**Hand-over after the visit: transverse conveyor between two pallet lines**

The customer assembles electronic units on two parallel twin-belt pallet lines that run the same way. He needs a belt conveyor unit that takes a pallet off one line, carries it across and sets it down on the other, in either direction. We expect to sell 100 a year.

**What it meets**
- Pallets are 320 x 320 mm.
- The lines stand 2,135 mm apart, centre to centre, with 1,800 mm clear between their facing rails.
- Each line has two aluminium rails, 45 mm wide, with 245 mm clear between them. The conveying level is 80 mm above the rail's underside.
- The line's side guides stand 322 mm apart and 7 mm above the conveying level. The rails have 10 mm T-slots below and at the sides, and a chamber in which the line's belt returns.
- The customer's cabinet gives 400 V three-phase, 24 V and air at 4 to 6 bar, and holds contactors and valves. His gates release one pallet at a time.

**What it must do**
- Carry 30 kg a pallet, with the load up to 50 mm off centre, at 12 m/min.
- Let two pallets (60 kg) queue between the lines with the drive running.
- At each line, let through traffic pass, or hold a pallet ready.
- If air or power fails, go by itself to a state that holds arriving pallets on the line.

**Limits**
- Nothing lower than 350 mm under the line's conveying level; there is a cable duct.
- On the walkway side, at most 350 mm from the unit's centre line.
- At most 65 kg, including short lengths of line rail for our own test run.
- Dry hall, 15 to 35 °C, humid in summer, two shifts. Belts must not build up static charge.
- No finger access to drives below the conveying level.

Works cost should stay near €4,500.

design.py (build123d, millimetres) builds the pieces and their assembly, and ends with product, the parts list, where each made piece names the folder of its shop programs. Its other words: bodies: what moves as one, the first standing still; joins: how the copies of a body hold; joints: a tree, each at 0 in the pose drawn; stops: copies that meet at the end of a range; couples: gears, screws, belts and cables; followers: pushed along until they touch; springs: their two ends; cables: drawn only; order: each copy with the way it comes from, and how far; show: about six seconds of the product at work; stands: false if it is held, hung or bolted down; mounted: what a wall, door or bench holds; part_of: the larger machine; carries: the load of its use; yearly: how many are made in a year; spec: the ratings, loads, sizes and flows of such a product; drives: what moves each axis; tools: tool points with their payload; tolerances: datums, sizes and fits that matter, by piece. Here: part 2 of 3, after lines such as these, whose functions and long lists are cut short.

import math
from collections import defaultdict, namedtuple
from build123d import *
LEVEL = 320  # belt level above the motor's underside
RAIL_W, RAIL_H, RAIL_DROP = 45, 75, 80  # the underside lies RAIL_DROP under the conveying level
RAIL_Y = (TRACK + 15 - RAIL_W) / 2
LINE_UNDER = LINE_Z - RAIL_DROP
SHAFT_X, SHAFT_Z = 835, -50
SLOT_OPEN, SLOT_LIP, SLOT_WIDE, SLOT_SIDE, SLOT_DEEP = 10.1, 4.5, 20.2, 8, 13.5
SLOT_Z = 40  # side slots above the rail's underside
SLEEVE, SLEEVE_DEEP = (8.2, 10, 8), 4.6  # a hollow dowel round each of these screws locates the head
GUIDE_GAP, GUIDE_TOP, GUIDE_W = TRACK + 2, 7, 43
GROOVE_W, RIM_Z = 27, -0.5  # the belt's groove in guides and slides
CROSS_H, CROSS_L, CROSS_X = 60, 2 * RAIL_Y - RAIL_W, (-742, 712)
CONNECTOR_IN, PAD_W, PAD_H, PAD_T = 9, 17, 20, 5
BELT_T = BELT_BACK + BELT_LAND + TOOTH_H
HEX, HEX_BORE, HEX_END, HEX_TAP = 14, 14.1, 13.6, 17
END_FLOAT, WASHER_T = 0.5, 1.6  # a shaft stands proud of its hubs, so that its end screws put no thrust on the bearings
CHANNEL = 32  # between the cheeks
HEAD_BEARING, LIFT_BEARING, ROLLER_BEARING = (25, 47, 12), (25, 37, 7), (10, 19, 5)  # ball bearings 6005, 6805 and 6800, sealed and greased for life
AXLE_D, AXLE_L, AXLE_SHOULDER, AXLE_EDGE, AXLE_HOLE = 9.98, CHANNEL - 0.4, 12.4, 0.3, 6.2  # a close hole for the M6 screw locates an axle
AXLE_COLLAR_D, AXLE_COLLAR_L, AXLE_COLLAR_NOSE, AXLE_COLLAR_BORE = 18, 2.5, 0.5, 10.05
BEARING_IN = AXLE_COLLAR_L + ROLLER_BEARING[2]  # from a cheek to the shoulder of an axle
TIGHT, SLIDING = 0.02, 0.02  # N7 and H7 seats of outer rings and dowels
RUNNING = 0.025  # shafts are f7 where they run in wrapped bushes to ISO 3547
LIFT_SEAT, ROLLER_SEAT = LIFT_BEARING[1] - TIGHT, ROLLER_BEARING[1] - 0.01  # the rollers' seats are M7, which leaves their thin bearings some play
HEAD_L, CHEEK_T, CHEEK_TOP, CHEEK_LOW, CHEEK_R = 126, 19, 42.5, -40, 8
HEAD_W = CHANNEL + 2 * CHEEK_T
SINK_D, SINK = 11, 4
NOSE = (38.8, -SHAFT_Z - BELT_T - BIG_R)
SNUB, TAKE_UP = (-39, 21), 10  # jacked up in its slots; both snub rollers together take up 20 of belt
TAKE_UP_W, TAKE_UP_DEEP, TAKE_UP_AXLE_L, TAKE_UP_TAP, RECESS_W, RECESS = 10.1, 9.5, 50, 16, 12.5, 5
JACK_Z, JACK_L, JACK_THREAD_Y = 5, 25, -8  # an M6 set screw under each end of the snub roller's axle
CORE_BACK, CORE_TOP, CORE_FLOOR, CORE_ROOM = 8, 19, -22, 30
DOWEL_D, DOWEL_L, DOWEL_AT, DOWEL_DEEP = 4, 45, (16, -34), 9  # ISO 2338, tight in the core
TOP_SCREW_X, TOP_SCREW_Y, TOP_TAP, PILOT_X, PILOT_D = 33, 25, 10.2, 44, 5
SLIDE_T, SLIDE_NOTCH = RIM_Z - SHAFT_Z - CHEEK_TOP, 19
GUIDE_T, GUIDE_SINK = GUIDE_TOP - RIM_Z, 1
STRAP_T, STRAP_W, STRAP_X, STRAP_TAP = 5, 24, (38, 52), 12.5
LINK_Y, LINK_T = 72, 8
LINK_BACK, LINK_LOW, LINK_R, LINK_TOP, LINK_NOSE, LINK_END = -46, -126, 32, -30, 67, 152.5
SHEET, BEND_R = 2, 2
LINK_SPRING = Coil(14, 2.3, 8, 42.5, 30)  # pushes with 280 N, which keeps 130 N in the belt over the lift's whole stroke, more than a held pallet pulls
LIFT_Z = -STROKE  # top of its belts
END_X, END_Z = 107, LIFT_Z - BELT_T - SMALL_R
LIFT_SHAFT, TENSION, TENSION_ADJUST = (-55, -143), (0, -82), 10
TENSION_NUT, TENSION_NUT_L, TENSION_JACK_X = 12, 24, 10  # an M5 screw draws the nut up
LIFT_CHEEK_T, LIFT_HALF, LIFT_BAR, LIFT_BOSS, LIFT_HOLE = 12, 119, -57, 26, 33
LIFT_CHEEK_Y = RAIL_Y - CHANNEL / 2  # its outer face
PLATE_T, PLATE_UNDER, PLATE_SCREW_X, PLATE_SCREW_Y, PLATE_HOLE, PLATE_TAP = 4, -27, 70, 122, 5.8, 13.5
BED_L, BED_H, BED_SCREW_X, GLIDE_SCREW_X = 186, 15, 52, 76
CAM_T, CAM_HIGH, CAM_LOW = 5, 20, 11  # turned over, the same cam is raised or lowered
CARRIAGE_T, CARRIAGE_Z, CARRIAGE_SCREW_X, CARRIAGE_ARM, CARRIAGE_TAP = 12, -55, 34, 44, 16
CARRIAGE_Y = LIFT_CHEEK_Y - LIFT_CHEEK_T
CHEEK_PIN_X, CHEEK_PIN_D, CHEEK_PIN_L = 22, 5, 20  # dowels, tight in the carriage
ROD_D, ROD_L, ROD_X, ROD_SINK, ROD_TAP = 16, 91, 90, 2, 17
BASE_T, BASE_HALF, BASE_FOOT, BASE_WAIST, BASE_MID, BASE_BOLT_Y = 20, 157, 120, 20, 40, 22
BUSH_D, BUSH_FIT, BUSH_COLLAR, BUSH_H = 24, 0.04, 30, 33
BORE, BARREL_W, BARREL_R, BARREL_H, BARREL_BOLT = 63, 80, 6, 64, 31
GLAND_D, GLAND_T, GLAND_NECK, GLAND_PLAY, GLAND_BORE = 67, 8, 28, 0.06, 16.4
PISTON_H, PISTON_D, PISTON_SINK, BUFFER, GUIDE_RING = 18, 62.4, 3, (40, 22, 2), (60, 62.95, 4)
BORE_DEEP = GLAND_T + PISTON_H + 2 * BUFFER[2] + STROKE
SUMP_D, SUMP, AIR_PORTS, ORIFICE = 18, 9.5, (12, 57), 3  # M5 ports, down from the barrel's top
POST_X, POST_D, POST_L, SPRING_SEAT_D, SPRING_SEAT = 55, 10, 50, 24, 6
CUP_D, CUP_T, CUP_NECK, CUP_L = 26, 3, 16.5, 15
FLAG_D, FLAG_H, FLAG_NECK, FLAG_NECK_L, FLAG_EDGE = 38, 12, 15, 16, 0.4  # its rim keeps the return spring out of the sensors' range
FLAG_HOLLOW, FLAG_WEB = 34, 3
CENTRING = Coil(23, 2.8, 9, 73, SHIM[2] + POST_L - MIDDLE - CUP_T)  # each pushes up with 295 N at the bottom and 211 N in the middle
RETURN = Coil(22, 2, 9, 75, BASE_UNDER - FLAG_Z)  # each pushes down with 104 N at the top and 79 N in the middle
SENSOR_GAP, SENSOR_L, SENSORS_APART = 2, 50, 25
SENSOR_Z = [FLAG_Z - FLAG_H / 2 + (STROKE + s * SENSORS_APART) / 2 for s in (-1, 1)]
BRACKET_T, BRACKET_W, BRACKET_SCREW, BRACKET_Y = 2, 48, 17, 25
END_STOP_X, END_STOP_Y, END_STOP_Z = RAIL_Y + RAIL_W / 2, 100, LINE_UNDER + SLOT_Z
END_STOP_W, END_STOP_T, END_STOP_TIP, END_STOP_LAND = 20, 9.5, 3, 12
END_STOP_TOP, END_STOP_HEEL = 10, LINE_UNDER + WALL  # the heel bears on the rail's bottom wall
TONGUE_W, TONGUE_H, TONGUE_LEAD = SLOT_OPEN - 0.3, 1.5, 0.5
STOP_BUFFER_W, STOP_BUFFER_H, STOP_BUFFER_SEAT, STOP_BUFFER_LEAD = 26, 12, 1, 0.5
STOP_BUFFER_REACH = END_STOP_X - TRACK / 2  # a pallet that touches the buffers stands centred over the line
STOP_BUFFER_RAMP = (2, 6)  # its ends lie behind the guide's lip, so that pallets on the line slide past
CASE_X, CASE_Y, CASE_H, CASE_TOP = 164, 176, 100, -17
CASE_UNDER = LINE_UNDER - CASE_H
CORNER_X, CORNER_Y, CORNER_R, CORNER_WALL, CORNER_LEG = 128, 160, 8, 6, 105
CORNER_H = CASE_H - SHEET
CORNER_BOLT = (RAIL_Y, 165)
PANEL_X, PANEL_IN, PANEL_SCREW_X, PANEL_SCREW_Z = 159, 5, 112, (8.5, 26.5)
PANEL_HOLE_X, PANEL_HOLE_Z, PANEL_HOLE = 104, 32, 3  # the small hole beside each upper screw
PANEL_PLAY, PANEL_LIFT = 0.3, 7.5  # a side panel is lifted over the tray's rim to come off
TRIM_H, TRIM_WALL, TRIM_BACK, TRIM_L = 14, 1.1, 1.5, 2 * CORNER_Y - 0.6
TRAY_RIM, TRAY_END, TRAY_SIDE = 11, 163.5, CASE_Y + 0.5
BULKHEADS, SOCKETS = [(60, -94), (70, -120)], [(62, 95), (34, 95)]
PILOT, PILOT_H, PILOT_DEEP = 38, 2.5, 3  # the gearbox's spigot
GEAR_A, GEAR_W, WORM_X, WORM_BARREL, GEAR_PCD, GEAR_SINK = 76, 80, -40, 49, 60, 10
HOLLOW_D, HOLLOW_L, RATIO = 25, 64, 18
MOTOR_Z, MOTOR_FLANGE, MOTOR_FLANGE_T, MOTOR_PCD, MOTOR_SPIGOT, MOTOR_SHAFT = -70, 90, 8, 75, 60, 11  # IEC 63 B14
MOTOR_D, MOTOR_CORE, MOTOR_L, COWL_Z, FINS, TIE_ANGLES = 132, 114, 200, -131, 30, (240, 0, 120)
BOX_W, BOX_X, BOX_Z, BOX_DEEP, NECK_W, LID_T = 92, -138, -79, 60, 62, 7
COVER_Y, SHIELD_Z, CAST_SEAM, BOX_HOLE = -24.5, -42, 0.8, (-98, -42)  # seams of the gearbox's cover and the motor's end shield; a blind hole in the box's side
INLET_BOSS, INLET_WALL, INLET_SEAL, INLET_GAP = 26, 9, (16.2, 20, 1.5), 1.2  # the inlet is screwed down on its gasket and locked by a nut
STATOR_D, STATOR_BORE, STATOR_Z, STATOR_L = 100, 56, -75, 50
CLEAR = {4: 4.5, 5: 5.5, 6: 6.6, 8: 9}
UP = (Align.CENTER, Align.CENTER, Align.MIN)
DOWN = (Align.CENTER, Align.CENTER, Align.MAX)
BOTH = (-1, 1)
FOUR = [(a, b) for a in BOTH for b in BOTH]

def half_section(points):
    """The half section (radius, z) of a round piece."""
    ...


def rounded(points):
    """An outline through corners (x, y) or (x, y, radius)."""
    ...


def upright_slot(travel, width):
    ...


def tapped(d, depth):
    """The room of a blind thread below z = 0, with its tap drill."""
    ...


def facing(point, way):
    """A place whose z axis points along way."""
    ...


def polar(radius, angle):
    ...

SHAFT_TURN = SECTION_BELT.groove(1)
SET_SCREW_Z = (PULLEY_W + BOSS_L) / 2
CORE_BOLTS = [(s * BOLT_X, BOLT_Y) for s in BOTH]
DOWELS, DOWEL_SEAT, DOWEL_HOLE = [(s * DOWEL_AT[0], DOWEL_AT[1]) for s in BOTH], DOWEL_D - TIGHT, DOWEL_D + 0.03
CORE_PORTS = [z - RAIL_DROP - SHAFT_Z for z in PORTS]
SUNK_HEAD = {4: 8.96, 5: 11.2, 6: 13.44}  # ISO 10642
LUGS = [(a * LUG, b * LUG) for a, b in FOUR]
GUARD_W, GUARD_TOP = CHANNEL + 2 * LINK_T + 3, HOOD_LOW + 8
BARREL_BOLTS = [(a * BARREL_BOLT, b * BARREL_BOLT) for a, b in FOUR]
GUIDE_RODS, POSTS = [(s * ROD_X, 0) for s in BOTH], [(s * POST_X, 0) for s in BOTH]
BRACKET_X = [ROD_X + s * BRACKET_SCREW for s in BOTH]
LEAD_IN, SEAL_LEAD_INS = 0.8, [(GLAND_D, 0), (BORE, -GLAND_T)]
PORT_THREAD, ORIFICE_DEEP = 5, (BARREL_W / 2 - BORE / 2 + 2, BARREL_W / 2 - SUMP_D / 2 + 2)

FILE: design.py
def make_cylinder_barrel():
    """Its mouth lies on z = 0"""
    with BuildPart() as barrel:
        with BuildSketch():
            RectangleRounded(BARREL_W, BARREL_W, BARREL_R)
        extrude(amount=-BARREL_H)
        for d, depth in ((GLAND_D, GLAND_T), (BORE, BORE_DEEP), (SUMP_D, BORE_DEEP + SUMP)):
            Cylinder(d / 2, depth, align=DOWN, mode=Mode.SUBTRACT)
        for d, z in SEAL_LEAD_INS:
            with Locations((0, 0, z)):
                Cone(d / 2, d / 2 + LEAD_IN, LEAD_IN, align=DOWN, mode=Mode.SUBTRACT)
        with Locations(*BARREL_BOLTS):
            Hole(CLEAR[6] / 2)
        for z, deep in zip(AIR_PORTS, ORIFICE_DEEP):
            with Locations(facing((0, -BARREL_W / 2, -z), (0, -1, 0))):
                add(tapped(5, PORT_THREAD), mode=Mode.SUBTRACT)
                Cylinder(ORIFICE / 2, deep, align=DOWN, mode=Mode.SUBTRACT)
    return barrel.part


# grooves (diameter, width, middle) for the O-rings 63 x 2, 16 x 2.5 and 57 x 3; those that slide are squeezed by 12 %
GLAND_GROOVE, ROD_GROOVE, PISTON_GROOVE = (63.8, 2.7, -GLAND_T / 2), (20.4, 3.3, -GLAND_T / 2), (57.7, 4, 10)
RING_GROOVE = (GUIDE_RING[0], GUIDE_RING[2] + 0.2, 4)  # the guide ring keeps the piston's metal off the bore
ROD_BUSH, ROD_BUSH_FIT = (ROD_D, 18, 15), 0.04  # a wrapped bush comes oversize for an H7 seat
ROD_BUSH_SEAT = ROD_BUSH[1]
GLAND_OUTSIDE = [((GLAND_D - GLAND_PLAY) / 2, -GLAND_T), ((GLAND_D - GLAND_PLAY) / 2, 0), ((GLAND_NECK - GLAND_PLAY) / 2, 0), ((GLAND_NECK - GLAND_PLAY) / 2, BASE_T - 0.8), ((GLAND_NECK - GLAND_PLAY) / 2 - 0.8, BASE_T)]
PISTON_OUTSIDE = [(PISTON_D / 2 - LEAD_IN, 0), (PISTON_D / 2, LEAD_IN), (PISTON_D / 2, PISTON_H - 4), (PISTON_D / 2 - 2, PISTON_H - 4), (PISTON_D / 2 - 2, PISTON_H)]
ROD_SEAT, SEALING_RING = ROD_D + 0.05, (8.2, 12, 1)
ROD_FLOAT = ROD_D + 1  # the piston rod finds its own place under the carriage, and is tightened last


def groove_section(groove, beyond):
    d, width, z = groove
    return half_section([(d / 2, z - width / 2), (beyond, z - width / 2), (beyond, z + width / 2), (d / 2, z + width / 2)])


def make_cylinder_gland():
    """Closes the barrel, and centres it in the base"""
    with BuildPart() as gland:
        revolve(half_section([(GLAND_BORE / 2, -GLAND_T), *GLAND_OUTSIDE, (GLAND_BORE / 2, BASE_T)]), Axis.Z)
        revolve(groove_section(GLAND_GROOVE, GLAND_D), Axis.Z, mode=Mode.SUBTRACT)
        revolve(groove_section(ROD_GROOVE, 1), Axis.Z, mode=Mode.SUBTRACT)
        with Locations((0, 0, BASE_T)):
            Cylinder(ROD_BUSH_SEAT / 2, ROD_BUSH[2], align=DOWN, mode=Mode.SUBTRACT)
    return gland.part


def make_piston():
    with BuildPart() as piston:
        revolve(half_section([(0, 0), *PISTON_OUTSIDE, (0, PISTON_H)]), Axis.Z)
        for groove in (PISTON_GROOVE, RING_GROOVE):
            revolve(groove_section(groove, BORE), Axis.Z, mode=Mode.SUBTRACT)
        with Locations((0, 0, PISTON_H)):
            CounterBoreHole(CLEAR[8] / 2, ROD_SEAT / 2, PISTON_SINK)
    return piston.part


def buffer_outline():
    with BuildSketch() as outline:
        Circle(BUFFER[0] / 2)
        Circle(BUFFER[1] / 2, mode=Mode.SUBTRACT)
    return outline.sketch


def make_buffer():
    with BuildPart() as buffer:
        extrude(buffer_outline(), BUFFER[2])
    return buffer.part


def make_lift_rod():
    """Piston rod and guide rods are the same piece, of ground shafting 16 f7"""
    with BuildPart() as rod:
        Cylinder((ROD_D - RUNNING) / 2, ROD_L, align=UP)
        chamfer(rod.edges().filter_by(GeomType.CIRCLE), LEAD_IN)
        with Locations(facing((0, 0, 0), (0, 0, -1)), (0, 0, ROD_L)):
            add(tapped(8, ROD_TAP), mode=Mode.SUBTRACT)
    return rod.part


BUSH_OUTSIDE = [((BUSH_D + BUSH_FIT) / 2 - 0.5, -BASE_T), ((BUSH_D + BUSH_FIT) / 2, 1.5 - BASE_T), ((BUSH_D + BUSH_FIT) / 2, 0), (BUSH_COLLAR / 2, 0), (BUSH_COLLAR / 2, BUSH_H)]
CUP_OUTSIDE = [(CUP_NECK / 2 - 0.5, -CUP_L), (CUP_NECK / 2, 0.5 - CUP_L), (CUP_NECK / 2, -CUP_T), (CUP_D / 2, -CUP_T), (CUP_D / 2, 0)]
CUP_BORE = POST_D + 0.1


def make_guide_bush():
    """Carries a wrapped PTFE bush at each end, which runs dry"""
    with BuildPart() as bush:
        revolve(half_section([(0, -BASE_T), *BUSH_OUTSIDE, (0, BUSH_H)]), Axis.Z)
        with Locations((0, 0, BUSH_H), facing((0, 0, -BASE_T), (0, 0, -1))):
            CounterSinkHole(ROD_BUSH_SEAT / 2, ROD_BUSH_SEAT / 2 + 0.5, counter_sink_angle=90)
    return bush.part


def make_spring_collar():
    with BuildPart() as collar:
        revolve(half_section([(0, -CUP_L), *CUP_OUTSIDE, (0, 0)]), Axis.Z)
        Hole(CUP_BORE / 2)
    return collar.part


def coil_spring(coil):
    with BuildPart() as spring:
        Cylinder(coil.outer / 2, coil.fitted, align=UP)
        Hole(coil.outer / 2 - coil.wire)
    return spring.part


def make_centring_spring():
    return coil_spring(CENTRING)


def make_return_spring():
    return coil_spring(RETURN)


def make_link_spring():
    return coil_spring(LINK_SPRING)


POST_HOLE, CHEEK_PIN_DEEP = 18, CHEEK_PIN_L / 2 + 2
TENSION_JACKS = [(TENSION[0] + TENSION_JACK_X, s * (CARRIAGE_Y - TENSION_NUT / 2)) for s in BOTH]


def carriage_outline(stock=0):
    """The blank has stock on the two faces that take the cheeks."""
    quarter = [(ROD_X + 14, 16, 8), (CARRIAGE_ARM, CARRIAGE_Y - 20, 10), (CARRIAGE_ARM, CARRIAGE_Y + stock)]
    half = quarter + [(-x, y, *r) for x, y, *r in quarter[::-1]]
    with BuildSketch() as outline:
        add(rounded(half + [(-x, -y, *r) for x, y, *r in half]))
        for s in BOTH:
            add(rounded([(s * x, s * y, 7) for x, y in ((76, 20), (22, CARRIAGE_Y - 20), (-22, CARRIAGE_Y - 20), (-76, 20))]), mode=Mode.SUBTRACT)
        with Locations(*POSTS):
            Circle(POST_HOLE / 2, mode=Mode.SUBTRACT)
    return outline.sketch


def make_carriage():
    """Its underside lies on z = 0"""
    with BuildPart() as carriage:
        extrude(carriage_outline(), CARRIAGE_T)
        for places, d in (([(0, 0)], ROD_FLOAT), (GUIDE_RODS, ROD_SEAT)):
            with Locations(*[facing((x, y, 0), (0, 0, -1)) for x, y in places]):
                CounterBoreHole(CLEAR[8] / 2, d / 2, ROD_SINK)
        with Locations(*TENSION_JACKS):
            Hole(CLEAR[5] / 2)
        with Locations(*[facing((a * CHEEK_PIN_X, b * CARRIAGE_Y, CARRIAGE_T / 2), (0, b, 0)) for a, b in FOUR]):
            Cylinder((CHEEK_PIN_D - TIGHT) / 2, CHEEK_PIN_DEEP, align=DOWN, mode=Mode.SUBTRACT)
        with Locations(*[facing((a * CARRIAGE_SCREW_X, b * CARRIAGE_Y, CARRIAGE_T / 2), (0, b, 0)) for a, b in FOUR]):
            add(tapped(6, CARRIAGE_TAP), mode=Mode.SUBTRACT)
    return carriage.part


END_ROLLERS, BED_SCREWS = [(s * END_X, END_Z) for s in BOTH], [(s * BED_SCREW_X, END_Z) for s in BOTH]
CARRIAGE_SCREWS = [(s * CARRIAGE_SCREW_X, CARRIAGE_Z + CARRIAGE_T / 2) for s in BOTH]
CHEEK_PINS, CHEEK_PIN_HOLE = [(s * CHEEK_PIN_X, CARRIAGE_Z + CARRIAGE_T / 2) for s in BOTH], CHEEK_PIN_D + SLIDING
CARRIAGE_SINK = 6.5


def lift_cheek_outline():
    x, z = LIFT_SHAFT
    with BuildSketch() as outline:
        add(rounded([(LIFT_HALF, PLATE_UNDER), (-LIFT_HALF, PLATE_UNDER), (-LIFT_HALF, END_Z - 11, 4), (x - LIFT_BOSS, LIFT_BAR, 8), (x - LIFT_BOSS, z - LIFT_BOSS, LIFT_BOSS - 1), (x + 15, z - LIFT_BOSS, LIFT_BOSS - 1),
                     (CARRIAGE_ARM, LIFT_BAR, 8), (LIFT_HALF, END_Z - 11, 4)]))
        add(rounded([(x - 14, LIFT_BAR - 3, 7), (x - 14, z + 29, 7), (x + 31, z + 29, 7), (x + 41, LIFT_BAR - 3, 7)]), mode=Mode.SUBTRACT)
        with Locations(LIFT_SHAFT):
            Circle(LIFT_HOLE / 2, mode=Mode.SUBTRACT)
    return outline.sketch


def make_lift_cheek_near():
    """The face toward the belt lies on z = 0"""
    with BuildPart() as cheek:
        extrude(lift_cheek_outline(), -LIFT_CHEEK_T)
        with Locations(LIFT_SHAFT):
            Cylinder(LIFT_SEAT / 2, LIFT_BEARING[2], align=DOWN, mode=Mode.SUBTRACT)
            Cone(LIFT_SEAT / 2, LIFT_SEAT / 2 + 0.5, 0.5, align=DOWN, mode=Mode.SUBTRACT)
        with Locations(*END_ROLLERS):
            Hole(AXLE_HOLE / 2)
        with Locations(*CHEEK_PINS):
            Hole(CHEEK_PIN_HOLE / 2)
        with Locations(*BED_SCREWS):
            Hole(3)  # M6
        with Locations(*CARRIAGE_SCREWS):
            CounterBoreHole(CLEAR[6] / 2, SINK_D / 2, CARRIAGE_SINK)
        extrude(Pos(TENSION) * upright_slot(TENSION_ADJUST, CLEAR[6]), -LIFT_CHEEK_T, mode=Mode.SUBTRACT)
        with Locations(*[facing((s * PLATE_SCREW_X, PLATE_UNDER, PLATE_SCREW_Y - LIFT_CHEEK_Y), (0, 1, 0)) for s in BOTH]):
            add(tapped(5, PLATE_TAP), mode=Mode.SUBTRACT)
    return cheek.part


def make_lift_cheek_far():
    with BuildPart() as cheek:
        add(mirror(make_lift_cheek_near(), Plane.XY, mode=Mode.PRIVATE))
    return cheek.part


def make_tension_nut():
    """Slides behind a cheek; the tension roller's screw lies along y and the jack screw along z"""
    with BuildPart() as nut:
        with Locations((TENSION_JACK_X / 2, 0)):
            Box(TENSION_NUT_L, TENSION_NUT, TENSION_NUT)
        with Locations(facing((0, 0, 0), (0, 1, 0))):
            Hole(3)  # M6
        with Locations((TENSION_JACK_X, 0)):
            Hole(2.5)  # M5
    return nut.part


GLIDE_T, GLIDE_TAP = LIFT_Z + RIM_Z - PLATE_UNDER, 8
GLIDE_FLOOR = LIFT_Z - BELT_T - PLATE_UNDER
GLIDE_SINK = 0.3


def make_belt_bed():
    """Its top lies on z = 0"""
    with BuildPart() as bed:
        Box(BED_L, CHANNEL, BED_H, align=DOWN)
        with Locations(*[facing((x, 0, z - PLATE_UNDER), (0, 1, 0)) for x, z in BED_SCREWS]):
            Hole(AXLE_HOLE / 2)
        with GridLocations(2 * GLIDE_SCREW_X, 0, 2, 1):
            add(tapped(4, GLIDE_TAP), mode=Mode.SUBTRACT)
    return bed.part


def glide_section():
    half = [(CHANNEL / 2 - 0.2, 0), (CHANNEL / 2 - 0.2, GLIDE_T), (GROOVE_W / 2, GLIDE_T), (GROOVE_W / 2, GLIDE_FLOOR)]
    return rounded(half + [(-x, y) for x, y in half[::-1]])


def make_glide_strip():
    with BuildPart() as strip:
        extrude(Plane.YZ * glide_section(), BED_L / 2, both=True)
        with Locations(*[(s * GLIDE_SCREW_X, 0, GLIDE_FLOOR) for s in BOTH]):
            CounterSinkHole(CLEAR[4] / 2, SUNK_HEAD[4] / 2 + GLIDE_SINK, counter_sink_angle=90)
    return strip.part


def cam_outline():
    with BuildSketch() as outline:
        with Locations((0, (CAM_HIGH - CAM_LOW) / 2)):
            RectangleRounded(2 * LIFT_HALF, CAM_HIGH + CAM_LOW, 3)
        with Locations(*[(x, 0) for x, _ in END_ROLLERS + BED_SCREWS]):
            Circle(CLEAR[6] / 2, mode=Mode.SUBTRACT)
    return outline.sketch


def make_stop_cam():
    with BuildPart() as cam:
        extrude(cam_outline(), CAM_T)
    return cam.part


PLATE_SCREWS = [(a * PLATE_SCREW_X, b * PLATE_SCREW_Y) for a, b in FOUR]


def top_plate_outline():
    with BuildSketch() as outline:
        RectangleRounded(2 * LIFT_HALF, 2 * LIFT_CHEEK_Y - 0.6, 2)
    return outline.sketch


def make_top_plate():
    with BuildPart() as plate:
        extrude(top_plate_outline(), PLATE_T)
        with Locations(*[(x, y, PLATE_T) for x, y in PLATE_SCREWS]):
            CounterSinkHole(PLATE_HOLE / 2, SUNK_HEAD[5] / 2, counter_sink_angle=90)
    return plate.part


def bracket_outline():
    top, low = LINE_UNDER - 1, SENSOR_Z[0] - 13
    with BuildSketch() as outline:
        with Locations((ROD_X, (top + low) / 2)):
            RectangleRounded(BRACKET_W, top - low, 4)
        with Locations(*[(x, LINE_UNDER - BASE_T / 2) for x in BRACKET_X]):
            SlotCenterToCenter(4, CLEAR[5], rotation=90, mode=Mode.SUBTRACT)
        with Locations(*[(ROD_X, z) for z in SENSOR_Z]):
            Circle(6.2, mode=Mode.SUBTRACT)  # for sensors M12 x 1
    return outline.sketch


def make_sensor_bracket():
    with BuildPart() as bracket:
        extrude(bracket_outline(), BRACKET_T)
    return bracket.part


def make_sensor_flag():
    """Seats a return spring under each guide rod; the sensors read the outer one"""
    with BuildPart() as flag:
        Cylinder(FLAG_D / 2, FLAG_H, align=DOWN)
        chamfer(flag.edges().filter_by(GeomType.CIRCLE), FLAG_EDGE)
        Cylinder(FLAG_NECK / 2, FLAG_NECK_L, align=UP)
        with Locations((0, 0, -FLAG_WEB)):
            Cylinder(FLAG_HOLLOW / 2, FLAG_H, align=DOWN, mode=Mode.SUBTRACT)
        Hole(CLEAR[8] / 2)
    return flag.part


END_STOP_LEDGE = END_STOP_TOP - STOP_BUFFER_H - END_STOP_Z


def end_stop_outline(stock=0):
    """About its screw, with the rail at -x; the blank has stock for the tongue on that side."""
    top, heel, land = END_STOP_TOP - END_STOP_Z, END_STOP_HEEL - END_STOP_Z, END_STOP_LAND / 2
    return rounded([(-stock, heel), (END_STOP_TIP, heel), (END_STOP_T, -land), (END_STOP_T, land), (END_STOP_TIP, top), (-stock, top)])


def make_end_stop():
    """Halts a pallet that runs onto a raised lift; its tongue lies in the rail's slot and keeps it upright"""
    half = [(0, TONGUE_W / 2), (TONGUE_LEAD - TONGUE_H, TONGUE_W / 2), (-TONGUE_H, TONGUE_W / 2 - TONGUE_LEAD)]
    with BuildPart() as stop:
        extrude(end_stop_outline(), END_STOP_W / 2, both=True)
        extrude(rounded(half + [(x, -y) for x, y in half[::-1]]), END_STOP_W / 2, both=True)
        with Locations((0, END_STOP_LEDGE)):
            Box(STOP_BUFFER_SEAT, STOP_BUFFER_H, END_STOP_W, align=(Align.MIN, Align.MIN, Align.CENTER), mode=Mode.SUBTRACT)
        with Locations(facing((0, 0, 0), (1, 0, 0))):
            Hole(CLEAR[6] / 2)
    return stop.part


def stop_buffer_outline():
    (rise, run), end, side = STOP_BUFFER_RAMP, STOP_BUFFER_W / 2, END_STOP_W / 2
    half = [(STOP_BUFFER_SEAT, side), (END_STOP_TIP, side + STOP_BUFFER_LEAD), (END_STOP_TIP, end), (rise - STOP_BUFFER_REACH, end), (-STOP_BUFFER_REACH, end - run)]
    return rounded(half + [(x, -y) for x, y in half[::-1]])


def make_stop_buffer():
    """Of 70 Shore A; it stands on the end stop's ledge, and its ears reach round the stop's sides"""
    with BuildPart() as buffer:
        extrude(stop_buffer_outline(), STOP_BUFFER_H)
    return buffer.part


# ================================================================ case
CORNER_HOLES = [s * z for z in PANEL_SCREW_Z for s in BOTH]
CORNER_MID = LINE_UNDER - CORNER_H / 2
PANEL_LOW, PANEL_TOP = CASE_UNDER + SHEET + BEND_R, LINE_UNDER - 2 * PANEL_PLAY


def corner_section():
    """About the lift's middle; a leg lies behind the side panel and a groove takes the end panel."""
    leg, inner, groove = CASE_Y - SHEET, PANEL_X - 2.3, (PANEL_X - PANEL_PLAY, PANEL_X + SHEET + PANEL_PLAY)
    with BuildSketch() as section:
        add(rounded([(CASE_X, CORNER_Y, 0.5), (CASE_X, CASE_Y, CORNER_R), (CORNER_X, CASE_Y, 0.5), (CORNER_X, leg), (CORNER_LEG, leg, 0.5), (CORNER_LEG, leg - CORNER_WALL, 1), (inner, leg - CORNER_WALL, 1), (inner, CORNER_Y, 0.5),
                     (groove[0], CORNER_Y), (groove[0], CORNER_Y + PANEL_IN), (groove[1], CORNER_Y + PANEL_IN), (groove[1], CORNER_Y)]))
        with Locations(CORNER_BOLT):
            Circle(6.5)
            Circle(CLEAR[6] / 2, mode=Mode.SUBTRACT)
    return section.sketch


def make_case_corner():
    """Turned over, the same piece serves the other hand."""
    with BuildPart() as corner:
        extrude(corner_section(), CORNER_H / 2, both=True)
        with Locations(*[facing((PANEL_SCREW_X, CASE_Y, z), (0, 1, 0)) for z in CORNER_HOLES]):
            Hole(2)  # M4
    return corner.part


PANEL_SCREWS = [(s * PANEL_SCREW_X, CORNER_MID + z) for s in BOTH for z in PANEL_SCREW_Z]


def side_panel_outline():
    wide, narrow, shoulder = CORNER_X - 0.4, RAIL_Y - RAIL_W / 2 - 1.5, PANEL_TOP - PANEL_LIFT
    half = [(wide, PANEL_LOW), (wide, shoulder), (narrow, shoulder, 1), (narrow, CASE_TOP, 2)]
    with BuildSketch() as outline:
        add(rounded(half + [(-p[0], *p[1:]) for p in half[::-1]]))
        with Locations(*PANEL_SCREWS):
            Circle(CLEAR[4] / 2, mode=Mode.SUBTRACT)
        with Locations(*[(s * PANEL_HOLE_X, CORNER_MID + PANEL_HOLE_Z) for s in BOTH]):
            Circle(PANEL_HOLE / 2, mode=Mode.SUBTRACT)
    return outline.sketch


def make_side_panel():
    with BuildPart() as panel:
        extrude(side_panel_outline(), SHEET)
    return panel.part


def end_panel_outline(window):
    """Its ears stand in the corners' grooves; it has the link belt's window and room for the straps, or else room for two trims."""
    ear, low, top = CORNER_Y + PANEL_IN - 0.4, CASE_UNDER + SHEET, PANEL_TOP
    with BuildSketch() as outline:
        with Locations((0, (low + top) / 2)):
            RectangleRounded(2 * ear, top - low, 0.5)
        if window:
            with Locations((-LINK_Y, LINK_LOW + SHAFT_Z)):
                RectangleRounded(GUARD_W + 1, CASE_H, 3, align=(Align.CENTER, Align.MIN), mode=Mode.SUBTRACT)
            with Locations(*[(s * RAIL_Y, top) for s in BOTH]):
                RectangleRounded(STRAP_W + 2, 2 * STRAP_T + 1, 0.8, mode=Mode.SUBTRACT)
        else:
            with Locations((0, low), (0, top)):
                Rectangle(2 * CORNER_Y, 2 * TRIM_BACK, mode=Mode.SUBTRACT)
    return outline.sketch


def trim_section():
    slot = SHEET / 2 + 0.05
    half = [(slot + TRIM_WALL, 0, 1), (slot + TRIM_WALL, TRIM_H, 0.5), (slot, TRIM_H, 0.5), (slot, TRIM_BACK)]
    return rounded(half + [(-p[0], *p[1:]) for p in half[::-1]])


def make_panel_trim():
    """Frames the end panel above and below."""
    with BuildPart() as trim:
        extrude(Plane.YZ * trim_section(), TRIM_L / 2, both=True)
    return trim.part


def make_end_panel():
    with BuildPart() as panel:
        extrude(end_panel_outline(False), SHEET)
    return panel.part


def make_link_panel():
    """The end panel through which the link belt enters."""
    with BuildPart() as panel:
        extrude(end_panel_outline(True), SHEET)
    return panel.part


CORNER_BOLTS = [(a * CORNER_BOLT[0], b * CORNER_BOLT[1]) for a, b in FOUR]
TRAY_X, TRAY_Y = TRAY_END - BEND_R, TRAY_SIDE - BEND_R  # where the rims begin to bend up
TRAY_SIDE_RIM, TRAY_END_RIM = CORNER_X - 0.5, CORNER_Y - 1


def tray_floor():
    with BuildSketch() as floor:
        RectangleRounded(2 * TRAY_X, 2 * TRAY_Y, CORNER_R - 2)
        for places, d in ((CORNER_BOLTS, CLEAR[6]), (BULKHEADS, 14.3), (SOCKETS, 16.2)):
            with Locations(*places):
                Circle(d / 2, mode=Mode.SUBTRACT)
    return floor.sketch


def rim_section(start):
    bend = BEND_R + SHEET
    with BuildSketch() as section:
        with Locations((start, bend)):
            Circle(bend)
            Circle(BEND_R, mode=Mode.SUBTRACT)
            Rectangle(bend, bend, align=(Align.MIN, Align.MAX), mode=Mode.INTERSECT)
        with Locations((start + BEND_R, bend)):
            Rectangle(SHEET, TRAY_RIM - bend, align=(Align.MIN, Align.MIN))
    return section.sketch


def make_case_tray():
    with BuildPart() as tray:
        extrude(tray_floor(), SHEET)
        for turn, start, half in ((0, TRAY_X, TRAY_END_RIM), (90, TRAY_Y, TRAY_SIDE_RIM), (180, TRAY_X, TRAY_END_RIM), (270, TRAY_Y, TRAY_SIDE_RIM)):
            extrude(Rot(0, 0, turn) * (Plane.XZ * rim_section(start)), half, both=True)
    return tray.part


# ================================================================ bought: gearmotor; the gearbox about its output, the motor about its flange
GEAR_BEARING_Y, GEAR_SEAL_Y, WORM_BEARING_Z, WORM_SEAL_Z = 14, 23, (18, -24), -36
WHEEL_SEAL, WORM_SEAL = (25, 40, 7), (12, 22, 7)
MOTOR_BOLTS = [polar(MOTOR_PCD / 2, a) for a in range(45, 360, 90)]
MOTOR_BEARING_Z = (-16, -140)
LID_SCREWS = [(a * (BOX_W / 2 - 6), BOX_Z + b * (BOX_W / 2 - 6)) for a, b in FOUR]

BOX_FLOOR, LEAD_Z = BOX_X + BOX_DEEP - 4, BOX_Z + 32
TERMINALS = [(BOX_FLOOR - 14, y, BOX_Z + z) for z in (9, -9) for y in (-15, 0, 15)]
EARTH = (BOX_FLOOR - 8, 28, BOX_Z - 28)
MOTOR_PLUG = (BOX_X + 26, BOX_W / 2, BOX_Z)


def ring(bore, outside, width):
    with BuildPart() as part:
        Cylinder(outside / 2, width, align=UP)
        Hole(bore / 2)
    return part.part


def lip_seal(bore, outside, width):
    """Open toward the oil at z = 0."""
    lip, rim = bore / 2, outside / 2
    with BuildPart() as seal:
        revolve(half_section([(rim + 0.1, 0), (rim + 0.1, width), (lip + 1, width), (lip - 0.25, 1.8), (lip + 0.6, 0.8), (lip + 2, 0.8), (lip + 2, width - 1.5), (rim - 1.5, width - 1.5), (rim - 1.5, 0)]), Axis.Z)
    return seal.part


def gearbox_half(s):
    """The housing is parted in the worm's plane; s = 1 is the half on the head's side."""
    with BuildPart() as half:
        with BuildSketch(Plane.XZ):
            Rectangle(GEAR_A, GEAR_A)
            chamfer(vertices(), 5)
        extrude(amount=GEAR_W / 2, both=True)
        with BuildSketch(Plane.XZ.offset(-COVER_Y)):
            Rectangle(GEAR_A, GEAR_A)
            with BuildSketch(mode=Mode.SUBTRACT):
                Rectangle(GEAR_A - CAST_SEAM, GEAR_A - CAST_SEAM)
                chamfer(vertices(), 5)
        extrude(amount=CAST_SEAM, mode=Mode.SUBTRACT)  # seam of the cover
        with BuildSketch(Plane.XY.offset(GEAR_A / 2)):
            with Locations((WORM_X / 2, 0)):
                SlotCenterToCenter(-WORM_X, WORM_BARREL)
        extrude(amount=-GEAR_A)
        with Locations((WORM_X, 0, MOTOR_Z)):
            Cylinder(WORM_BARREL / 2, -MOTOR_Z, align=UP)
            Cylinder(WORM_BARREL / 2 + 4, MOTOR_FLANGE_T + 3, align=UP)
            Cylinder(MOTOR_FLANGE / 2, MOTOR_FLANGE_T, align=UP)
            Cylinder(MOTOR_SPIGOT / 2, 3, align=UP, mode=Mode.SUBTRACT)
            with Locations(*MOTOR_BOLTS):
                Cylinder(CLEAR[5] / 2, MOTOR_FLANGE_T, align=UP, mode=Mode.SUBTRACT)
        with Locations(facing((0, GEAR_W / 2, 0), (0, 1, 0))):
            Cylinder(PILOT / 2 - 0.03, PILOT_H, align=UP)
        with Locations((WORM_X, 0, 0)):  # the worm's room, with the seats of its bearings and its seal
            Cylinder(12, 2 * (WORM_BEARING_Z[0] + 6), mode=Mode.SUBTRACT)
            Cylinder(7, -MOTOR_Z, align=DOWN, mode=Mode.SUBTRACT)
        with Locations((WORM_X, 0, WORM_SEAL_Z)):
            Cylinder(WORM_SEAL[1] / 2, -MOTOR_Z, align=DOWN, mode=Mode.SUBTRACT)
        with Locations(facing((0, 0, 0), (0, 1, 0))):  # the wheel's room
            for d, width in ((68, 2 * GEAR_BEARING_Y - 4), (37, 2 * GEAR_SEAL_Y), (27, 2 * GEAR_W)):
                Cylinder(d / 2, width, mode=Mode.SUBTRACT)
        with Locations(*[facing((0, k * GEAR_SEAL_Y, 0), (0, k, 0)) for k in BOTH]):
            Cylinder(WHEEL_SEAL[1] / 2, WHEEL_SEAL[2], align=UP, mode=Mode.SUBTRACT)
        with Locations(*[facing((x, -GEAR_W / 2, z), (0, -1, 0)) for x, z in LUGS]):
            CounterBoreHole(CLEAR[5] / 2, 5, GEAR_SINK)
        with BuildSketch(Plane.XZ.offset(GEAR_W / 2)):
            Circle(PILOT / 2 + 1)
            Circle(PILOT / 2 - 1, mode=Mode.SUBTRACT)
        extrude(amount=-1.5, mode=Mode.SUBTRACT)
        with BuildSketch(Plane.XZ.offset(GEAR_W / 2)):
            with PolarLocations(GEAR_PCD / 2, 4):
                Circle(3)
        extrude(amount=-12, mode=Mode.SUBTRACT)
        with Locations(facing((WORM_X - WORM_BARREL / 2 + 1, 0, -24), (-1, 0, 0))):
            Cylinder(6, 4, align=UP)  # oil plug
        split(bisect_by=Plane.XZ, keep=Keep.BOTTOM if s > 0 else Keep.TOP)
    return half.part


def make_worm_wheel():
    """On its hollow shaft; at its pitch diameter, without teeth"""
    with BuildPart() as wheel:
        Cylinder(31.3, 16)
        Cylinder(15, 2 * GEAR_BEARING_Y)
        Cylinder(HOLLOW_D / 2, HOLLOW_L)
        with BuildSketch():
            RegularPolygon(HEX_BORE / 2, 6, major_radius=False)
        extrude(amount=HOLLOW_L, both=True, mode=Mode.SUBTRACT)
    return wheel.part


def make_worm():
    """With the socket for the motor's shaft; at its pitch diameter, without thread"""
    top, low = WORM_BEARING_Z[0], WORM_BEARING_Z[1] + 6
    with BuildPart() as worm:
        revolve(half_section([(0, top + 5.5), (6, top + 5.5), (6, top), (8.5, top), (8.5, low), (6, low), (6, WORM_SEAL_Z - 8), (9, WORM_SEAL_Z - 8), (9, MOTOR_Z + 4),
                              (MOTOR_SHAFT / 2, MOTOR_Z + 4), (MOTOR_SHAFT / 2, MOTOR_Z + 23), (0, MOTOR_Z + 23)]), Axis.Z)
    return worm.part


def make_motor_housing():
    core, tip, back = MOTOR_CORE / 2, MOTOR_D / 2, MOTOR_BEARING_Z[1] - 2
    with BuildPart() as housing:
        revolve(half_section([(0, 2.5), (MOTOR_SPIGOT / 2, 2.5), (MOTOR_SPIGOT / 2, 0), (MOTOR_FLANGE / 2, 0), (MOTOR_FLANGE / 2, -4), (52, -9), (52, -14), (core, -24), (core, COWL_Z - 3), (22, back), (0, back)]), Axis.Z)
        for angle in range(0, 360, 360 // FINS):
            if angle not in TIE_ANGLES:
                extrude(Rot(0, 0, angle) * half_section([(50, -14), (53, -14), (62, -24), (tip, -36), (tip, COWL_Z), (50, COWL_Z)]), 1.5, both=True)
        with Locations((0, 0, SHIELD_Z - CAST_SEAM)):
            add(ring(MOTOR_CORE - CAST_SEAM, MOTOR_D + 2, CAST_SEAM), mode=Mode.SUBTRACT)  # seam of the end shield
        with Locations(*[Rot(0, 0, a) * Pos(core + 3, 0, z) for a in TIE_ANGLES for z in (-36, COWL_Z - 6)]):
            Box(10, 16, 10)  # lugs of the tie rods
        with Locations(Rot(0, 0, 215) * Pos(core, 0, BOX_Z - 5)):
            Box(16, 28, BOX_W)  # pad beside the terminal box
        with BuildSketch(Plane.YZ.offset(BOX_X + LID_T)):
            with Locations((0, BOX_Z)):
                RectangleRounded(BOX_W, BOX_W, 6)
        extrude(amount=BOX_DEEP - LID_T)
        with BuildSketch(Plane.YZ.offset(BOX_X + BOX_DEEP)):
            with Locations((0, BOX_Z - 3)):
                RectangleRounded(NECK_W, BOX_W - 6, 3)
        extrude(amount=-BOX_X - BOX_DEEP - 40)
        with BuildSketch(Plane.YZ.offset(BOX_X + LID_T)):
            with Locations((0, BOX_Z)):
                Rectangle(BOX_W - 6, BOX_W - 6)
                chamfer(vertices(), 12)
        extrude(amount=BOX_FLOOR - BOX_X - LID_T, mode=Mode.SUBTRACT)
        with Locations((tip - 1.7, 0, BOX_Z - 12)):
            Box(2, 54, 56, align=(Align.MIN, Align.CENTER, Align.CENTER))  # rating plate
        revolve(half_section([(0, 3), (8, 3), (8, -6), (16, -6), (16, -17), (46, -17), (STATOR_D / 2, -26), (STATOR_D / 2, -126), (16, -130), (16, back + 2), (7, back + 2), (7, back), (0, back)]), Axis.Z, mode=Mode.SUBTRACT)
        with Locations(facing((-STATOR_D / 2 + 4, 0, LEAD_Z), (-1, 0, 0))):
            Cylinder(6, 40, align=UP, mode=Mode.SUBTRACT)  # way of the winding's leads
        with Locations(facing(MOTOR_PLUG, (0, 1, 0))):
            Cylinder(INLET_BOSS / 2, INLET_WALL, align=DOWN)
            Cylinder(8, INLET_WALL, align=DOWN, mode=Mode.SUBTRACT)  # M16 x 1.5
        with Locations(facing((BOX_HOLE[0], -BOX_W / 2, BOX_HOLE[1]), (0, -1, 0))):
            Cylinder(2.5, 2, align=DOWN, mode=Mode.SUBTRACT)
        with Locations(facing(EARTH, (1, 0, 0))):
            Cylinder(2.5, 9, align=UP)  # earth stud
        with Locations(*MOTOR_BOLTS):
            Cylinder(2.5, 10, align=DOWN, mode=Mode.SUBTRACT)
    return housing.part


def make_terminal_lid():
    with BuildPart() as lid:
        with BuildSketch(Plane.YZ.offset(BOX_X)):
            with Locations((0, BOX_Z)):
                RectangleRounded(BOX_W, BOX_W, 6)
        extrude(amount=LID_T)
        chamfer(lid.faces().sort_by(Axis.X)[0].edges(), 2.5)
        with Locations(*[facing((BOX_X, y * 1.08, BOX_Z + (z - BOX_Z) * 1.08), (1, 0, 0)) for y, z in LID_SCREWS]):
            Cylinder(9, 4, align=UP, mode=Mode.SUBTRACT)
    return lid.part


def screw_head(d, height):
    with BuildPart() as head:
        Cylinder(d / 2, height, align=UP)
        fillet(head.edges().sort_by(Axis.Z)[-1], height / 2)
        with Locations((0, 0, height)):
            Box(d / 2, 1, height, mode=Mode.SUBTRACT)
            Box(1, d / 2, height, mode=Mode.SUBTRACT)
    return head.part


def make_terminal_board():
    with BuildPart() as board:
        with Locations((BOX_FLOOR, 0, BOX_Z)):
            Box(6, 46, 32, align=(Align.MAX, Align.CENTER, Align.CENTER))
        with Locations(*[facing(p, (1, 0, 0)) for p in TERMINALS]):
            Cylinder(2, 9, align=UP)
    return board.part


def make_tie_rod():
    with BuildPart() as rod:
        Cylinder(3, -COWL_Z - 40, align=UP)
    return rod.part


def make_motor_stator():
    """Stator, winding heads, rotor and fan lie inside the housing and the cowl"""
    with BuildPart() as stator:
        Cylinder(STATOR_D / 2, STATOR_L)
        Hole(STATOR_BORE / 2)
        with BuildSketch():
            with PolarLocations(STATOR_BORE / 2 + 8, 24):
                SlotOverall(13, 4.5)
        extrude(amount=STATOR_L, both=True, mode=Mode.SUBTRACT)
    return stator.part


def make_winding_head():
    with BuildPart() as head:
        add(ring(STATOR_BORE + 3, STATOR_D - 10, 18))
        fillet(head.edges().filter_by(GeomType.CIRCLE).group_by(Axis.Z)[-1], 6)
    return head.part


def make_motor_rotor():
    top, low, cage = STATOR_Z + STATOR_L / 2, STATOR_Z - STATOR_L / 2, STATOR_BORE / 2 - 0.3
    with BuildPart() as rotor:
        revolve(half_section([(0, 23), (MOTOR_SHAFT / 2, 23), (MOTOR_SHAFT / 2, 0), (6, 0), (6, MOTOR_BEARING_Z[0]), (8, MOTOR_BEARING_Z[0]), (8, top), (18, top), (18, top + 8), (cage, top + 8), (cage, low - 8), (18, low - 8), (18, low),
                              (8, low), (8, MOTOR_BEARING_Z[1] + 10), (6, MOTOR_BEARING_Z[1] + 10), (6, 20 - MOTOR_L), (0, 20 - MOTOR_L)]), Axis.Z)
    return rotor.part


def make_motor_fan():
    with BuildPart() as fan:
        Cylinder(12, 20, align=UP)
        with PolarLocations(32, 9):
            Box(44, 2, 18, align=UP)
        with Locations((0, 0, 18)):
            Cylinder(54, 2, align=UP)
        Hole(6)
    return fan.part


def make_fan_cowl():
    radius = MOTOR_D / 2 + 0.7
    with BuildPart() as cowl:
        with Locations((0, 0, COWL_Z)):
            Cylinder(radius, MOTOR_L + COWL_Z, align=DOWN)
        fillet(cowl.edges().sort_by(Axis.Z)[0], 10)
        offset(amount=-1.2, openings=cowl.faces().sort_by(Axis.Z)[-1])
        with BuildSketch(Plane.XY.offset(-MOTOR_L)):
            for r in (48, 38, 28, 18):
                Circle(r + 3)
                Circle(r - 3, mode=Mode.SUBTRACT)
            with PolarLocations(0, 3):
                Rectangle(MOTOR_D, 5, mode=Mode.SUBTRACT)
        extrude(amount=2, mode=Mode.SUBTRACT)  # air grille
    return cowl.part


def make_gearbox_plug():
    with BuildPart() as plug:
        revolve(half_section([(0, 1.2), (14.5, 1.2), (14.5, 0), (13.5, 0), (13.5, -5), (12, -5), (12, 0), (0, 0)]), Axis.Z)
    return plug.part


# ================================================================ bought: fasteners, bearings, seals, sensors and fittings
def hexagon(flats):
    with BuildSketch() as outline:
        RegularPolygon(flats / 2, 6, major_radius=False)
    return outline.sketch


def socket_screw(head, d, length, key):
    """head: its half section, from the shank outward and up."""
    top = head[-1][1]
    with BuildPart() as screw:
        revolve(half_section([(0, -length), (d / 2 - 0.5, -length), (d / 2, 0.5 - length), *head, (0, top)]), Axis.Z)
        extrude(Pos(0, 0, top) * hexagon(key), -0.4 * d, mode=Mode.SUBTRACT)
    return screw.part


def cap_screw(d, length):
    r, key = {5: (4.25, 4), 6: (5, 5), 8: (6.5, 6)}[d]
    return socket_screw([(d / 2, 0), (r, 0), (r, 0.9 * d), (r - 0.1 * d, d)], d, length, key)


def button_screw(d, length):
    r, key = {4: (3.8, 2.5), 5: (4.75, 3), 6: (5.25, 4), 8: (7, 5)}[d]
    h = 0.55 * d
    return socket_screw([(d / 2, 0), (r, 0), (r, 0.15 * h), (0.9 * r, 0.4 * h), (0.7 * r, 0.72 * h), (0.46 * r, h)], d, length, key)


def sunk_screw(d, length):
    return socket_screw([(d / 2, (d - SUNK_HEAD[d]) / 2), (SUNK_HEAD[d] / 2, 0)], d, length, {4: 2.5, 5: 3, 6: 4}[d])


def set_screw(d, length):
    return socket_screw([(d / 2, 0)], d, length, d / 2)


def pin(d, length, align):
    with BuildPart() as part:
        Cylinder(d / 2, length, align=align)
        chamfer(part.edges().filter_by(GeomType.CIRCLE), 0.4)
    return part.part


def make_shoulder_screw():
    return socket_screw([(4, -2.8), (3.1, -2.8), (3.1, 0), (POST_D / 2, 0), (POST_D / 2, POST_L), (8, POST_L), (8, POST_L + 7)], 8, 13, 5)


def hex_nut(d, flats, height):
    with BuildPart() as nut:
        extrude(hexagon(flats), height)
        Hole(d / 2)
    return nut.part


def hammer_nut(d):
    """Lies under the lips of a slot that runs along x."""
    with BuildPart() as nut:
        extrude(Plane.YZ * rounded([(-9.75, 0), (-9.75, -3.5), (-7.25, -6), (7.25, -6), (9.75, -3.5), (9.75, 0)]), 4.9, both=True)
        Box(9.8, 9.8, 2.5, align=UP)
        Hole(d / 2)
    return nut.part


def bearing_ring(size, inner):
    bore, outside, width = size
    part = bore + 0.32 * (outside - bore)
    with BuildPart() as race:
        add(ring(bore, part, width) if inner else ring(part + 0.2, outside, width))
        chamfer(race.edges().filter_by(GeomType.CIRCLE).group_by(Edge.radius)[0 if inner else -1], 0.3)
    return race.part


def wrapped_bush(bore, outside, length):
    return ring(bore + 0.05, outside + ROD_BUSH_FIT, length)


def make_guide_ring():
    with BuildPart() as band:
        add(ring(*GUIDE_RING))
        Box(BORE, 2, BORE, align=(Align.MIN, Align.CENTER, Align.CENTER), mode=Mode.SUBTRACT)
    return band.part


def o_ring(bore, cord):
    with BuildPart() as seal:
        Torus((bore + cord) / 2, cord / 2)
    return seal.part


def make_sensor():
    """Its sensing face lies on z = 0."""
    with BuildPart() as sensor:
        Cylinder(6, SENSOR_L - 8, align=UP)
        Cylinder(5, SENSOR_L, align=UP)
    return sensor.part


THROTTLE_AXIS, THROTTLE_REACH, BULKHEAD_AXIS, BULKHEAD_REACH = 11, 20, 23.5, 20


def make_throttle():
    """Screws into an M5 port below z = 0; the hose goes in from +x."""
    with BuildPart() as throttle:
        Cylinder(2.5, 3.5, align=DOWN)
        extrude(hexagon(8), 4)
        with Locations((0, 0, 4)):
            Cylinder(5, 14, align=UP)
            Cylinder(3.5, 22, align=UP)  # the knob of the exhaust's needle
        with Locations((THROTTLE_REACH / 2, 0, THROTTLE_AXIS)):
            Cylinder(3.5, 15, align=UP)  # the knob of the supply's needle
        with Locations(facing((0, 0, THROTTLE_AXIS), (1, 0, 0))):
            Cylinder(5.8, THROTTLE_REACH, align=UP)
            Cylinder(1.25, THROTTLE_REACH, align=UP, mode=Mode.SUBTRACT)
        with Locations(facing((THROTTLE_REACH, 0, THROTTLE_AXIS), (1, 0, 0))):
            Cylinder(3.1, 13, align=DOWN, mode=Mode.SUBTRACT)
        with Locations((0, 0, THROTTLE_AXIS + 1)):
            Cylinder(1.25, 2 * THROTTLE_AXIS, align=DOWN, mode=Mode.SUBTRACT)
    return throttle.part


def make_bulkhead_elbow():
    """Its hexagon seats on z = 0; the hose goes in from +x, and the supply from below."""
    with BuildPart() as elbow:
        Cylinder(7, 14, align=DOWN)
        extrude(hexagon(17), 5)
        Cylinder(6.4, BULKHEAD_AXIS + 7, align=UP)
        with Locations(facing((0, 0, BULKHEAD_AXIS), (1, 0, 0))):
            Cylinder(6, BULKHEAD_REACH, align=UP)
            Cylinder(2, BULKHEAD_REACH, align=UP, mode=Mode.SUBTRACT)
        with Locations(facing((BULKHEAD_REACH, 0, BULKHEAD_AXIS), (1, 0, 0))):
            Cylinder(3.1, 13, align=DOWN, mode=Mode.SUBTRACT)
        with Locations((0, 0, BULKHEAD_AXIS + 2.5)):
            Cylinder(2.2, 3 * BULKHEAD_AXIS, align=DOWN, mode=Mode.SUBTRACT)
        Cylinder(3.1, 14, align=DOWN, mode=Mode.SUBTRACT)
    return elbow.part


SOCKET_L, SOCKET_TAIL, SOCKET_PINS, SENSOR_PLUG_L = 15, 19, [(a * 2, b * 2) for a, b in FOUR], 38


def panel_connector():
    """M12 with pins; its flange seats on z = 0, and the line's lead comes from +z."""
    with BuildPart() as connector:
        Cylinder(8, SOCKET_L, align=DOWN)
        Cylinder(10, 4, align=UP)
        with Locations((0, 0, 4)):
            add(ring(8.4, 12, 9))
            with Locations(*SOCKET_PINS):
                Cylinder(0.5, 6, align=UP)
    return connector.part


def make_motor_inlet():
    with BuildPart() as inlet:
        add(panel_connector())
        with Locations(*SOCKET_PINS):
            Cylinder(0.7, SOCKET_TAIL, align=DOWN)
    return inlet.part


def make_sensor_socket():
    """A feed-through, which takes a sensor's plug from -z."""
    with BuildPart() as socket:
        add(panel_connector())
        with Locations((0, 0, -SOCKET_L)):
            add(ring(8.2, 12, 9), mode=Mode.SUBTRACT)
            with Locations(*SOCKET_PINS):
                Cylinder(0.5, 7, align=UP, mode=Mode.SUBTRACT)
    return socket.part


def make_sensor_plug():
    """Moulded on the sensor's lead; it seats on z = 0."""
    with BuildPart() as plug:
        revolve(half_section([(0, 0), (4.2, 0), (4.2, -7), (6, -7), (6, 0), (7.25, 0), (7.25, 10), (5.5, 12), (5.5, 26), (3.5, SENSOR_PLUG_L), (0, SENSOR_PLUG_L)]), Axis.Z)
        with Locations(*SOCKET_PINS):
            Cylinder(0.5, 6, align=DOWN)
    return plug.part


# ================================================================ where each copy goes, and in which order
PLACES, BODIES = defaultdict(list), {"frame": []}
JOINS, JOINTS, COUPLES, STOPS, FOLLOWERS, SPRINGS, CABLES, DRIVES, TOOLS, MOUNTED, FLOWS, IMPACTS = ([] for _ in range(12))
ABOVE, BELOW, NEAR, FAR = (0, 0, 1), (0, 0, -1), (0, -1, 0), (0, 1, 0)
END_NAMES = {-1: "left", 1: "right"}
SHAFTS = {-1: "return shaft", 1: "drive shaft"}


def tidy(vector):
    return [round(v, 3) + 0.0 for v in vector]


def beside(x, y, z, s=-1, turn=0):
    """Stands a piece upright in the side view, with its z axis along s times y."""
    return Pos(x, y, z) * Rot(90, 0, 0) * Rot(0, 0, turn) * Rot(0, 90 + 90 * s, 0)


def under(x, y, z):
    return Pos(x, y, z) * Rot(180, 0, 0)


def end_frame(s, x=0, z=0):
    """The left end is the right one turned half round."""
    return Pos(0, 0, LEVEL) * Rot(0, 0, 90 - 90 * s) * Pos(x, 0, z)


class Bench:
    """Steps of assembly, given in the frame at."""

    def __init__(self, at, body="frame", steps=None):
        self.at, self.body, self.steps = at, body, [] if steps is None else steps

    def within(self, at=None, body=None):
        return Bench(self.at if at is None else at, body or self.body, self.steps)

    def aside(self, body=None):
        return Bench(self.at, body or self.body)

    def point(self, *xyz):
        return tidy((self.at * Pos(*xyz)).position)

    def way(self, xyz):
        return tidy((self.at * Pos(*xyz)).position - self.at.position)

    def copy(self, piece, place, body=None):
        PLACES[piece].append(self.at * place)
        name = f"{piece}-{len(PLACES[piece])}"
        BODIES.setdefault(body or self.body, []).append(name)
        return name

    def step(self, names, way, travel, **how):
        if "path" in how:
            how["path"] = [self.way(move) for move in how["path"]]
        elif self.steps and "in_place" not in how:
            how = {"from": self.way(way), "travel": travel}
        self.steps.append({"put": names, **how})

    def put(self, piece, *places, way=None, travel=60, body=None, **how):
        """Copies that come the same way: along their own z axis, unless another is given."""
        names = [self.copy(piece, place, body) for place in places]
        self.step(names, way or tuple((places[0] * Pos(0, 0, 1)).position - places[0].position), travel, **how)
        return names[0] if len(names) == 1 else names

    def fit(self, group, name, way, travel=60, **how):
        self.steps.append({"group": name, "steps": group.steps})
        self.step(["@" + name], way, travel, **how)

    def joint(self, name, kind, on, at, axis, **more):
        JOINTS.append({"name": name, "type": kind, "on": on, "moves": name, "at": self.point(*at), "axis": axis, **more})


def fit_bearing(bench, size, place, way, shaft):
    """A ball bearing; gives its outer and its inner ring."""
    rings = [bench.copy(f"Bearing {size} outer ring", place), bench.copy(f"Bearing {size} inner ring", place, shaft)]
    bench.step(rings, way, 40)
    return rings


def fit_roller(bench, name, piece, at, way, axle="Roller axle", gap=CHANNEL):
    """A roller on two sealed bearings, whose inner rings stand still between collars."""
    group, (x, y, z) = bench.aside(name), at
    wheel = group.put(piece, beside(x, y, z))
    for s in BOTH:
        outer, _ = fit_bearing(group, "6800", beside(x, y + s * (gap / 2 - BEARING_IN), z, s), (0, s, 0), bench.body)
        JOINS.append([outer, wheel, "press"])
        if axle and s < 0:
            group.put(axle, beside(x, y, z), way=FAR, body=bench.body)
    for s in BOTH:
        group.put("Axle collar", beside(x, y + s * (gap / 2 - AXLE_COLLAR_L), z, s), body=bench.body)
    bench.fit(group, name, way)
    bench.joint(name, "hinge", bench.body, at, FAR)
    return wheel


def run_on(belt, follows, wheel, drive, driver, back=False):
    COUPLES.append({"follows": follows, "drive": drive, "between": [wheel, driver], "belt": belt, **({"crossed": True} if back else {})})


def close_shaft(bench, x, y, z, s, shaft):
    """The washer seats on the shaft's end and keeps it in place; the hexagon carries the torque."""
    bench.put("End washer", beside(x, y, z, s), body=shaft)
    bench.put("Button screw M6x16", beside(x, y + s * WASHER_T, z, s), body=shaft)


def build_head(track, end, side):
    """One head on a rail's end; gives its pulley and its two rollers."""
    bench, out, shaft = track.within(end_frame(end, SHAFT_X, SHAFT_Z)), side * end, SHAFTS[end]
    y, name = out * RAIL_Y, f"{END_NAMES[end]} {'far' if side > 0 else 'near'}"
    group = bench.aside()
    core = group.put("Head core", beside(0, y, 0))
    JOINS.extend([sleeve, core, "press"] for sleeve in group.put("Centring sleeve", *[facing((SLEEVE[2] / 2 - HEAD_L / 2, y, z), (-1, 0, 0)) for z in CORE_PORTS]))
    JOINS.extend([dowel, core, "press"] for dowel in group.put("Dowel 4x45", *[beside(x, y + DOWEL_L / 2, z) for x, z in DOWELS]))
    bench.fit(group, f"{name} core", (1, 0, 0))
    bench.put("Button screw M8x30", *[facing((CORE_BACK - HEAD_L / 2, y, z), (1, 0, 0)) for z in CORE_PORTS], travel=130)

    def fit_cheek(s):
        cheek = bench.put("Head cheek mirrored" if s > 0 else "Head cheek", beside(0, y + s * CHANNEL / 2, 0, s))
        bench.put("Button screw M6x25", *[beside(x, y + s * (HEAD_W / 2 - SINK), z, s) for x, z in CORE_BOLTS])
        return cheek

    inner = fit_cheek(-out)
    group = bench.aside()
    wheel = group.put("Head pulley", beside(0, y, 0, turn=SHAFT_TURN), body=shaft)
    for s in BOTH:
        JOINS.append([fit_bearing(group, "6005", beside(0, y + s * CHANNEL / 2, 0, s), (0, s, 0), shaft)[1], wheel, "press"])
    bench.fit(group, f"{name} pulley", (0, out, 0))
    rollers = {}
    for kind, piece, axle, (x, z) in (("nose", "Big roller", "Roller axle", NOSE), ("snub", "Small roller", "Snub axle", SNUB)):
        rollers[f"{name} {kind} roller"] = fit_roller(bench, f"{name} {kind} roller", piece, (x, y, z), (0, out, 0), axle)
    outer = fit_cheek(out)
    for s in BOTH:
        bench.put("Button screw M6x25", beside(NOSE[0], y + s * (HEAD_W / 2 - SINK), NOSE[1], s))
        bench.put("Set screw M6x25", under(SNUB[0], y + s * (CHANNEL / 2 + JACK_Z), SNUB[1] - AXLE_D / 2 - JACK_L))
        bench.put("Washer M6", beside(SNUB[0], y + s * (HEAD_W / 2 - RECESS), SNUB[1], s), travel=20)
        bench.put("Button screw M6x20", beside(SNUB[0], y + s * (HEAD_W / 2 - RECESS + WASHER_T), SNUB[1], s), travel=30)
    JOINS.append([bench.put("Tube flange", beside(0, y - out * HEAD_W / 2, 0, -out)), inner, "snap"])
    bench.put("Head slide", Pos(0, y, CHEEK_TOP))
    bench.put("Head guide", Pos(0, y, CHEEK_TOP + SLIDE_T) * Rot(0, 0, 90 - 90 * out))
    bench.put("Sunk screw M5x16", *[Pos(s * TOP_SCREW_X, y - out * TOP_SCREW_Y, CHEEK_TOP + SLIDE_T) for s in BOTH])
    bench.put("Sunk screw M5x20", *[Pos(s * TOP_SCREW_X, y + out * TOP_SCREW_Y, GUIDE_TOP - GUIDE_SINK - SHAFT_Z) for s in BOTH])
    return wheel, rollers, outer


def connector(x, side, y):
    """A place on the line of the screw that joins the cross member at x to a rail."""
    return beside(x + math.copysign(RAIL_W / 2 - CONNECTOR_IN, x), side * y, SLOT_Z - RAIL_DROP, -side)


def build_track(bench, side):
    """A rail with its guide, two heads and belt; gives it, and its outer cheeks."""
    track, y = bench.aside(), side * RAIL_Y
    rail = track.put("Section rail", Pos(0, y, -RAIL_DROP))
    for x in CROSS_X:
        track.put("Hammer nut M8", connector(x, side, CROSS_L / 2 + SLOT_LIP), way=(math.copysign(1, x), 0, 0), travel=90)
    JOINS.append([track.put("Guide profile", Pos(0, y, 0) * Rot(0, 0, 90 - 90 * side)), rail, "snap"])
    heads = {end: build_head(track, end, side) for end in BOTH}
    belt = track.put("Section belt", beside(0, y, 0), in_place="threaded")  # through the rail and both heads; finger-spliced with the snub rollers down
    if side < 0:
        run_on(belt, SHAFTS[-1], heads[-1][0], SHAFTS[1], heads[1][0])
    for end, (wheel, rollers, _) in heads.items():
        for name, roller_copy in rollers.items():
            run_on(belt, name, roller_copy, SHAFTS[end], wheel, "snub" in name)
    return track, {end: head[2] for end, head in heads.items()}


def link_set_screw(x, z, turn):
    return beside(x, -LINK_Y, z, turn=turn) * facing((0, -HEX / 2 - 8, SET_SCREW_Z), (0, -1, 0))
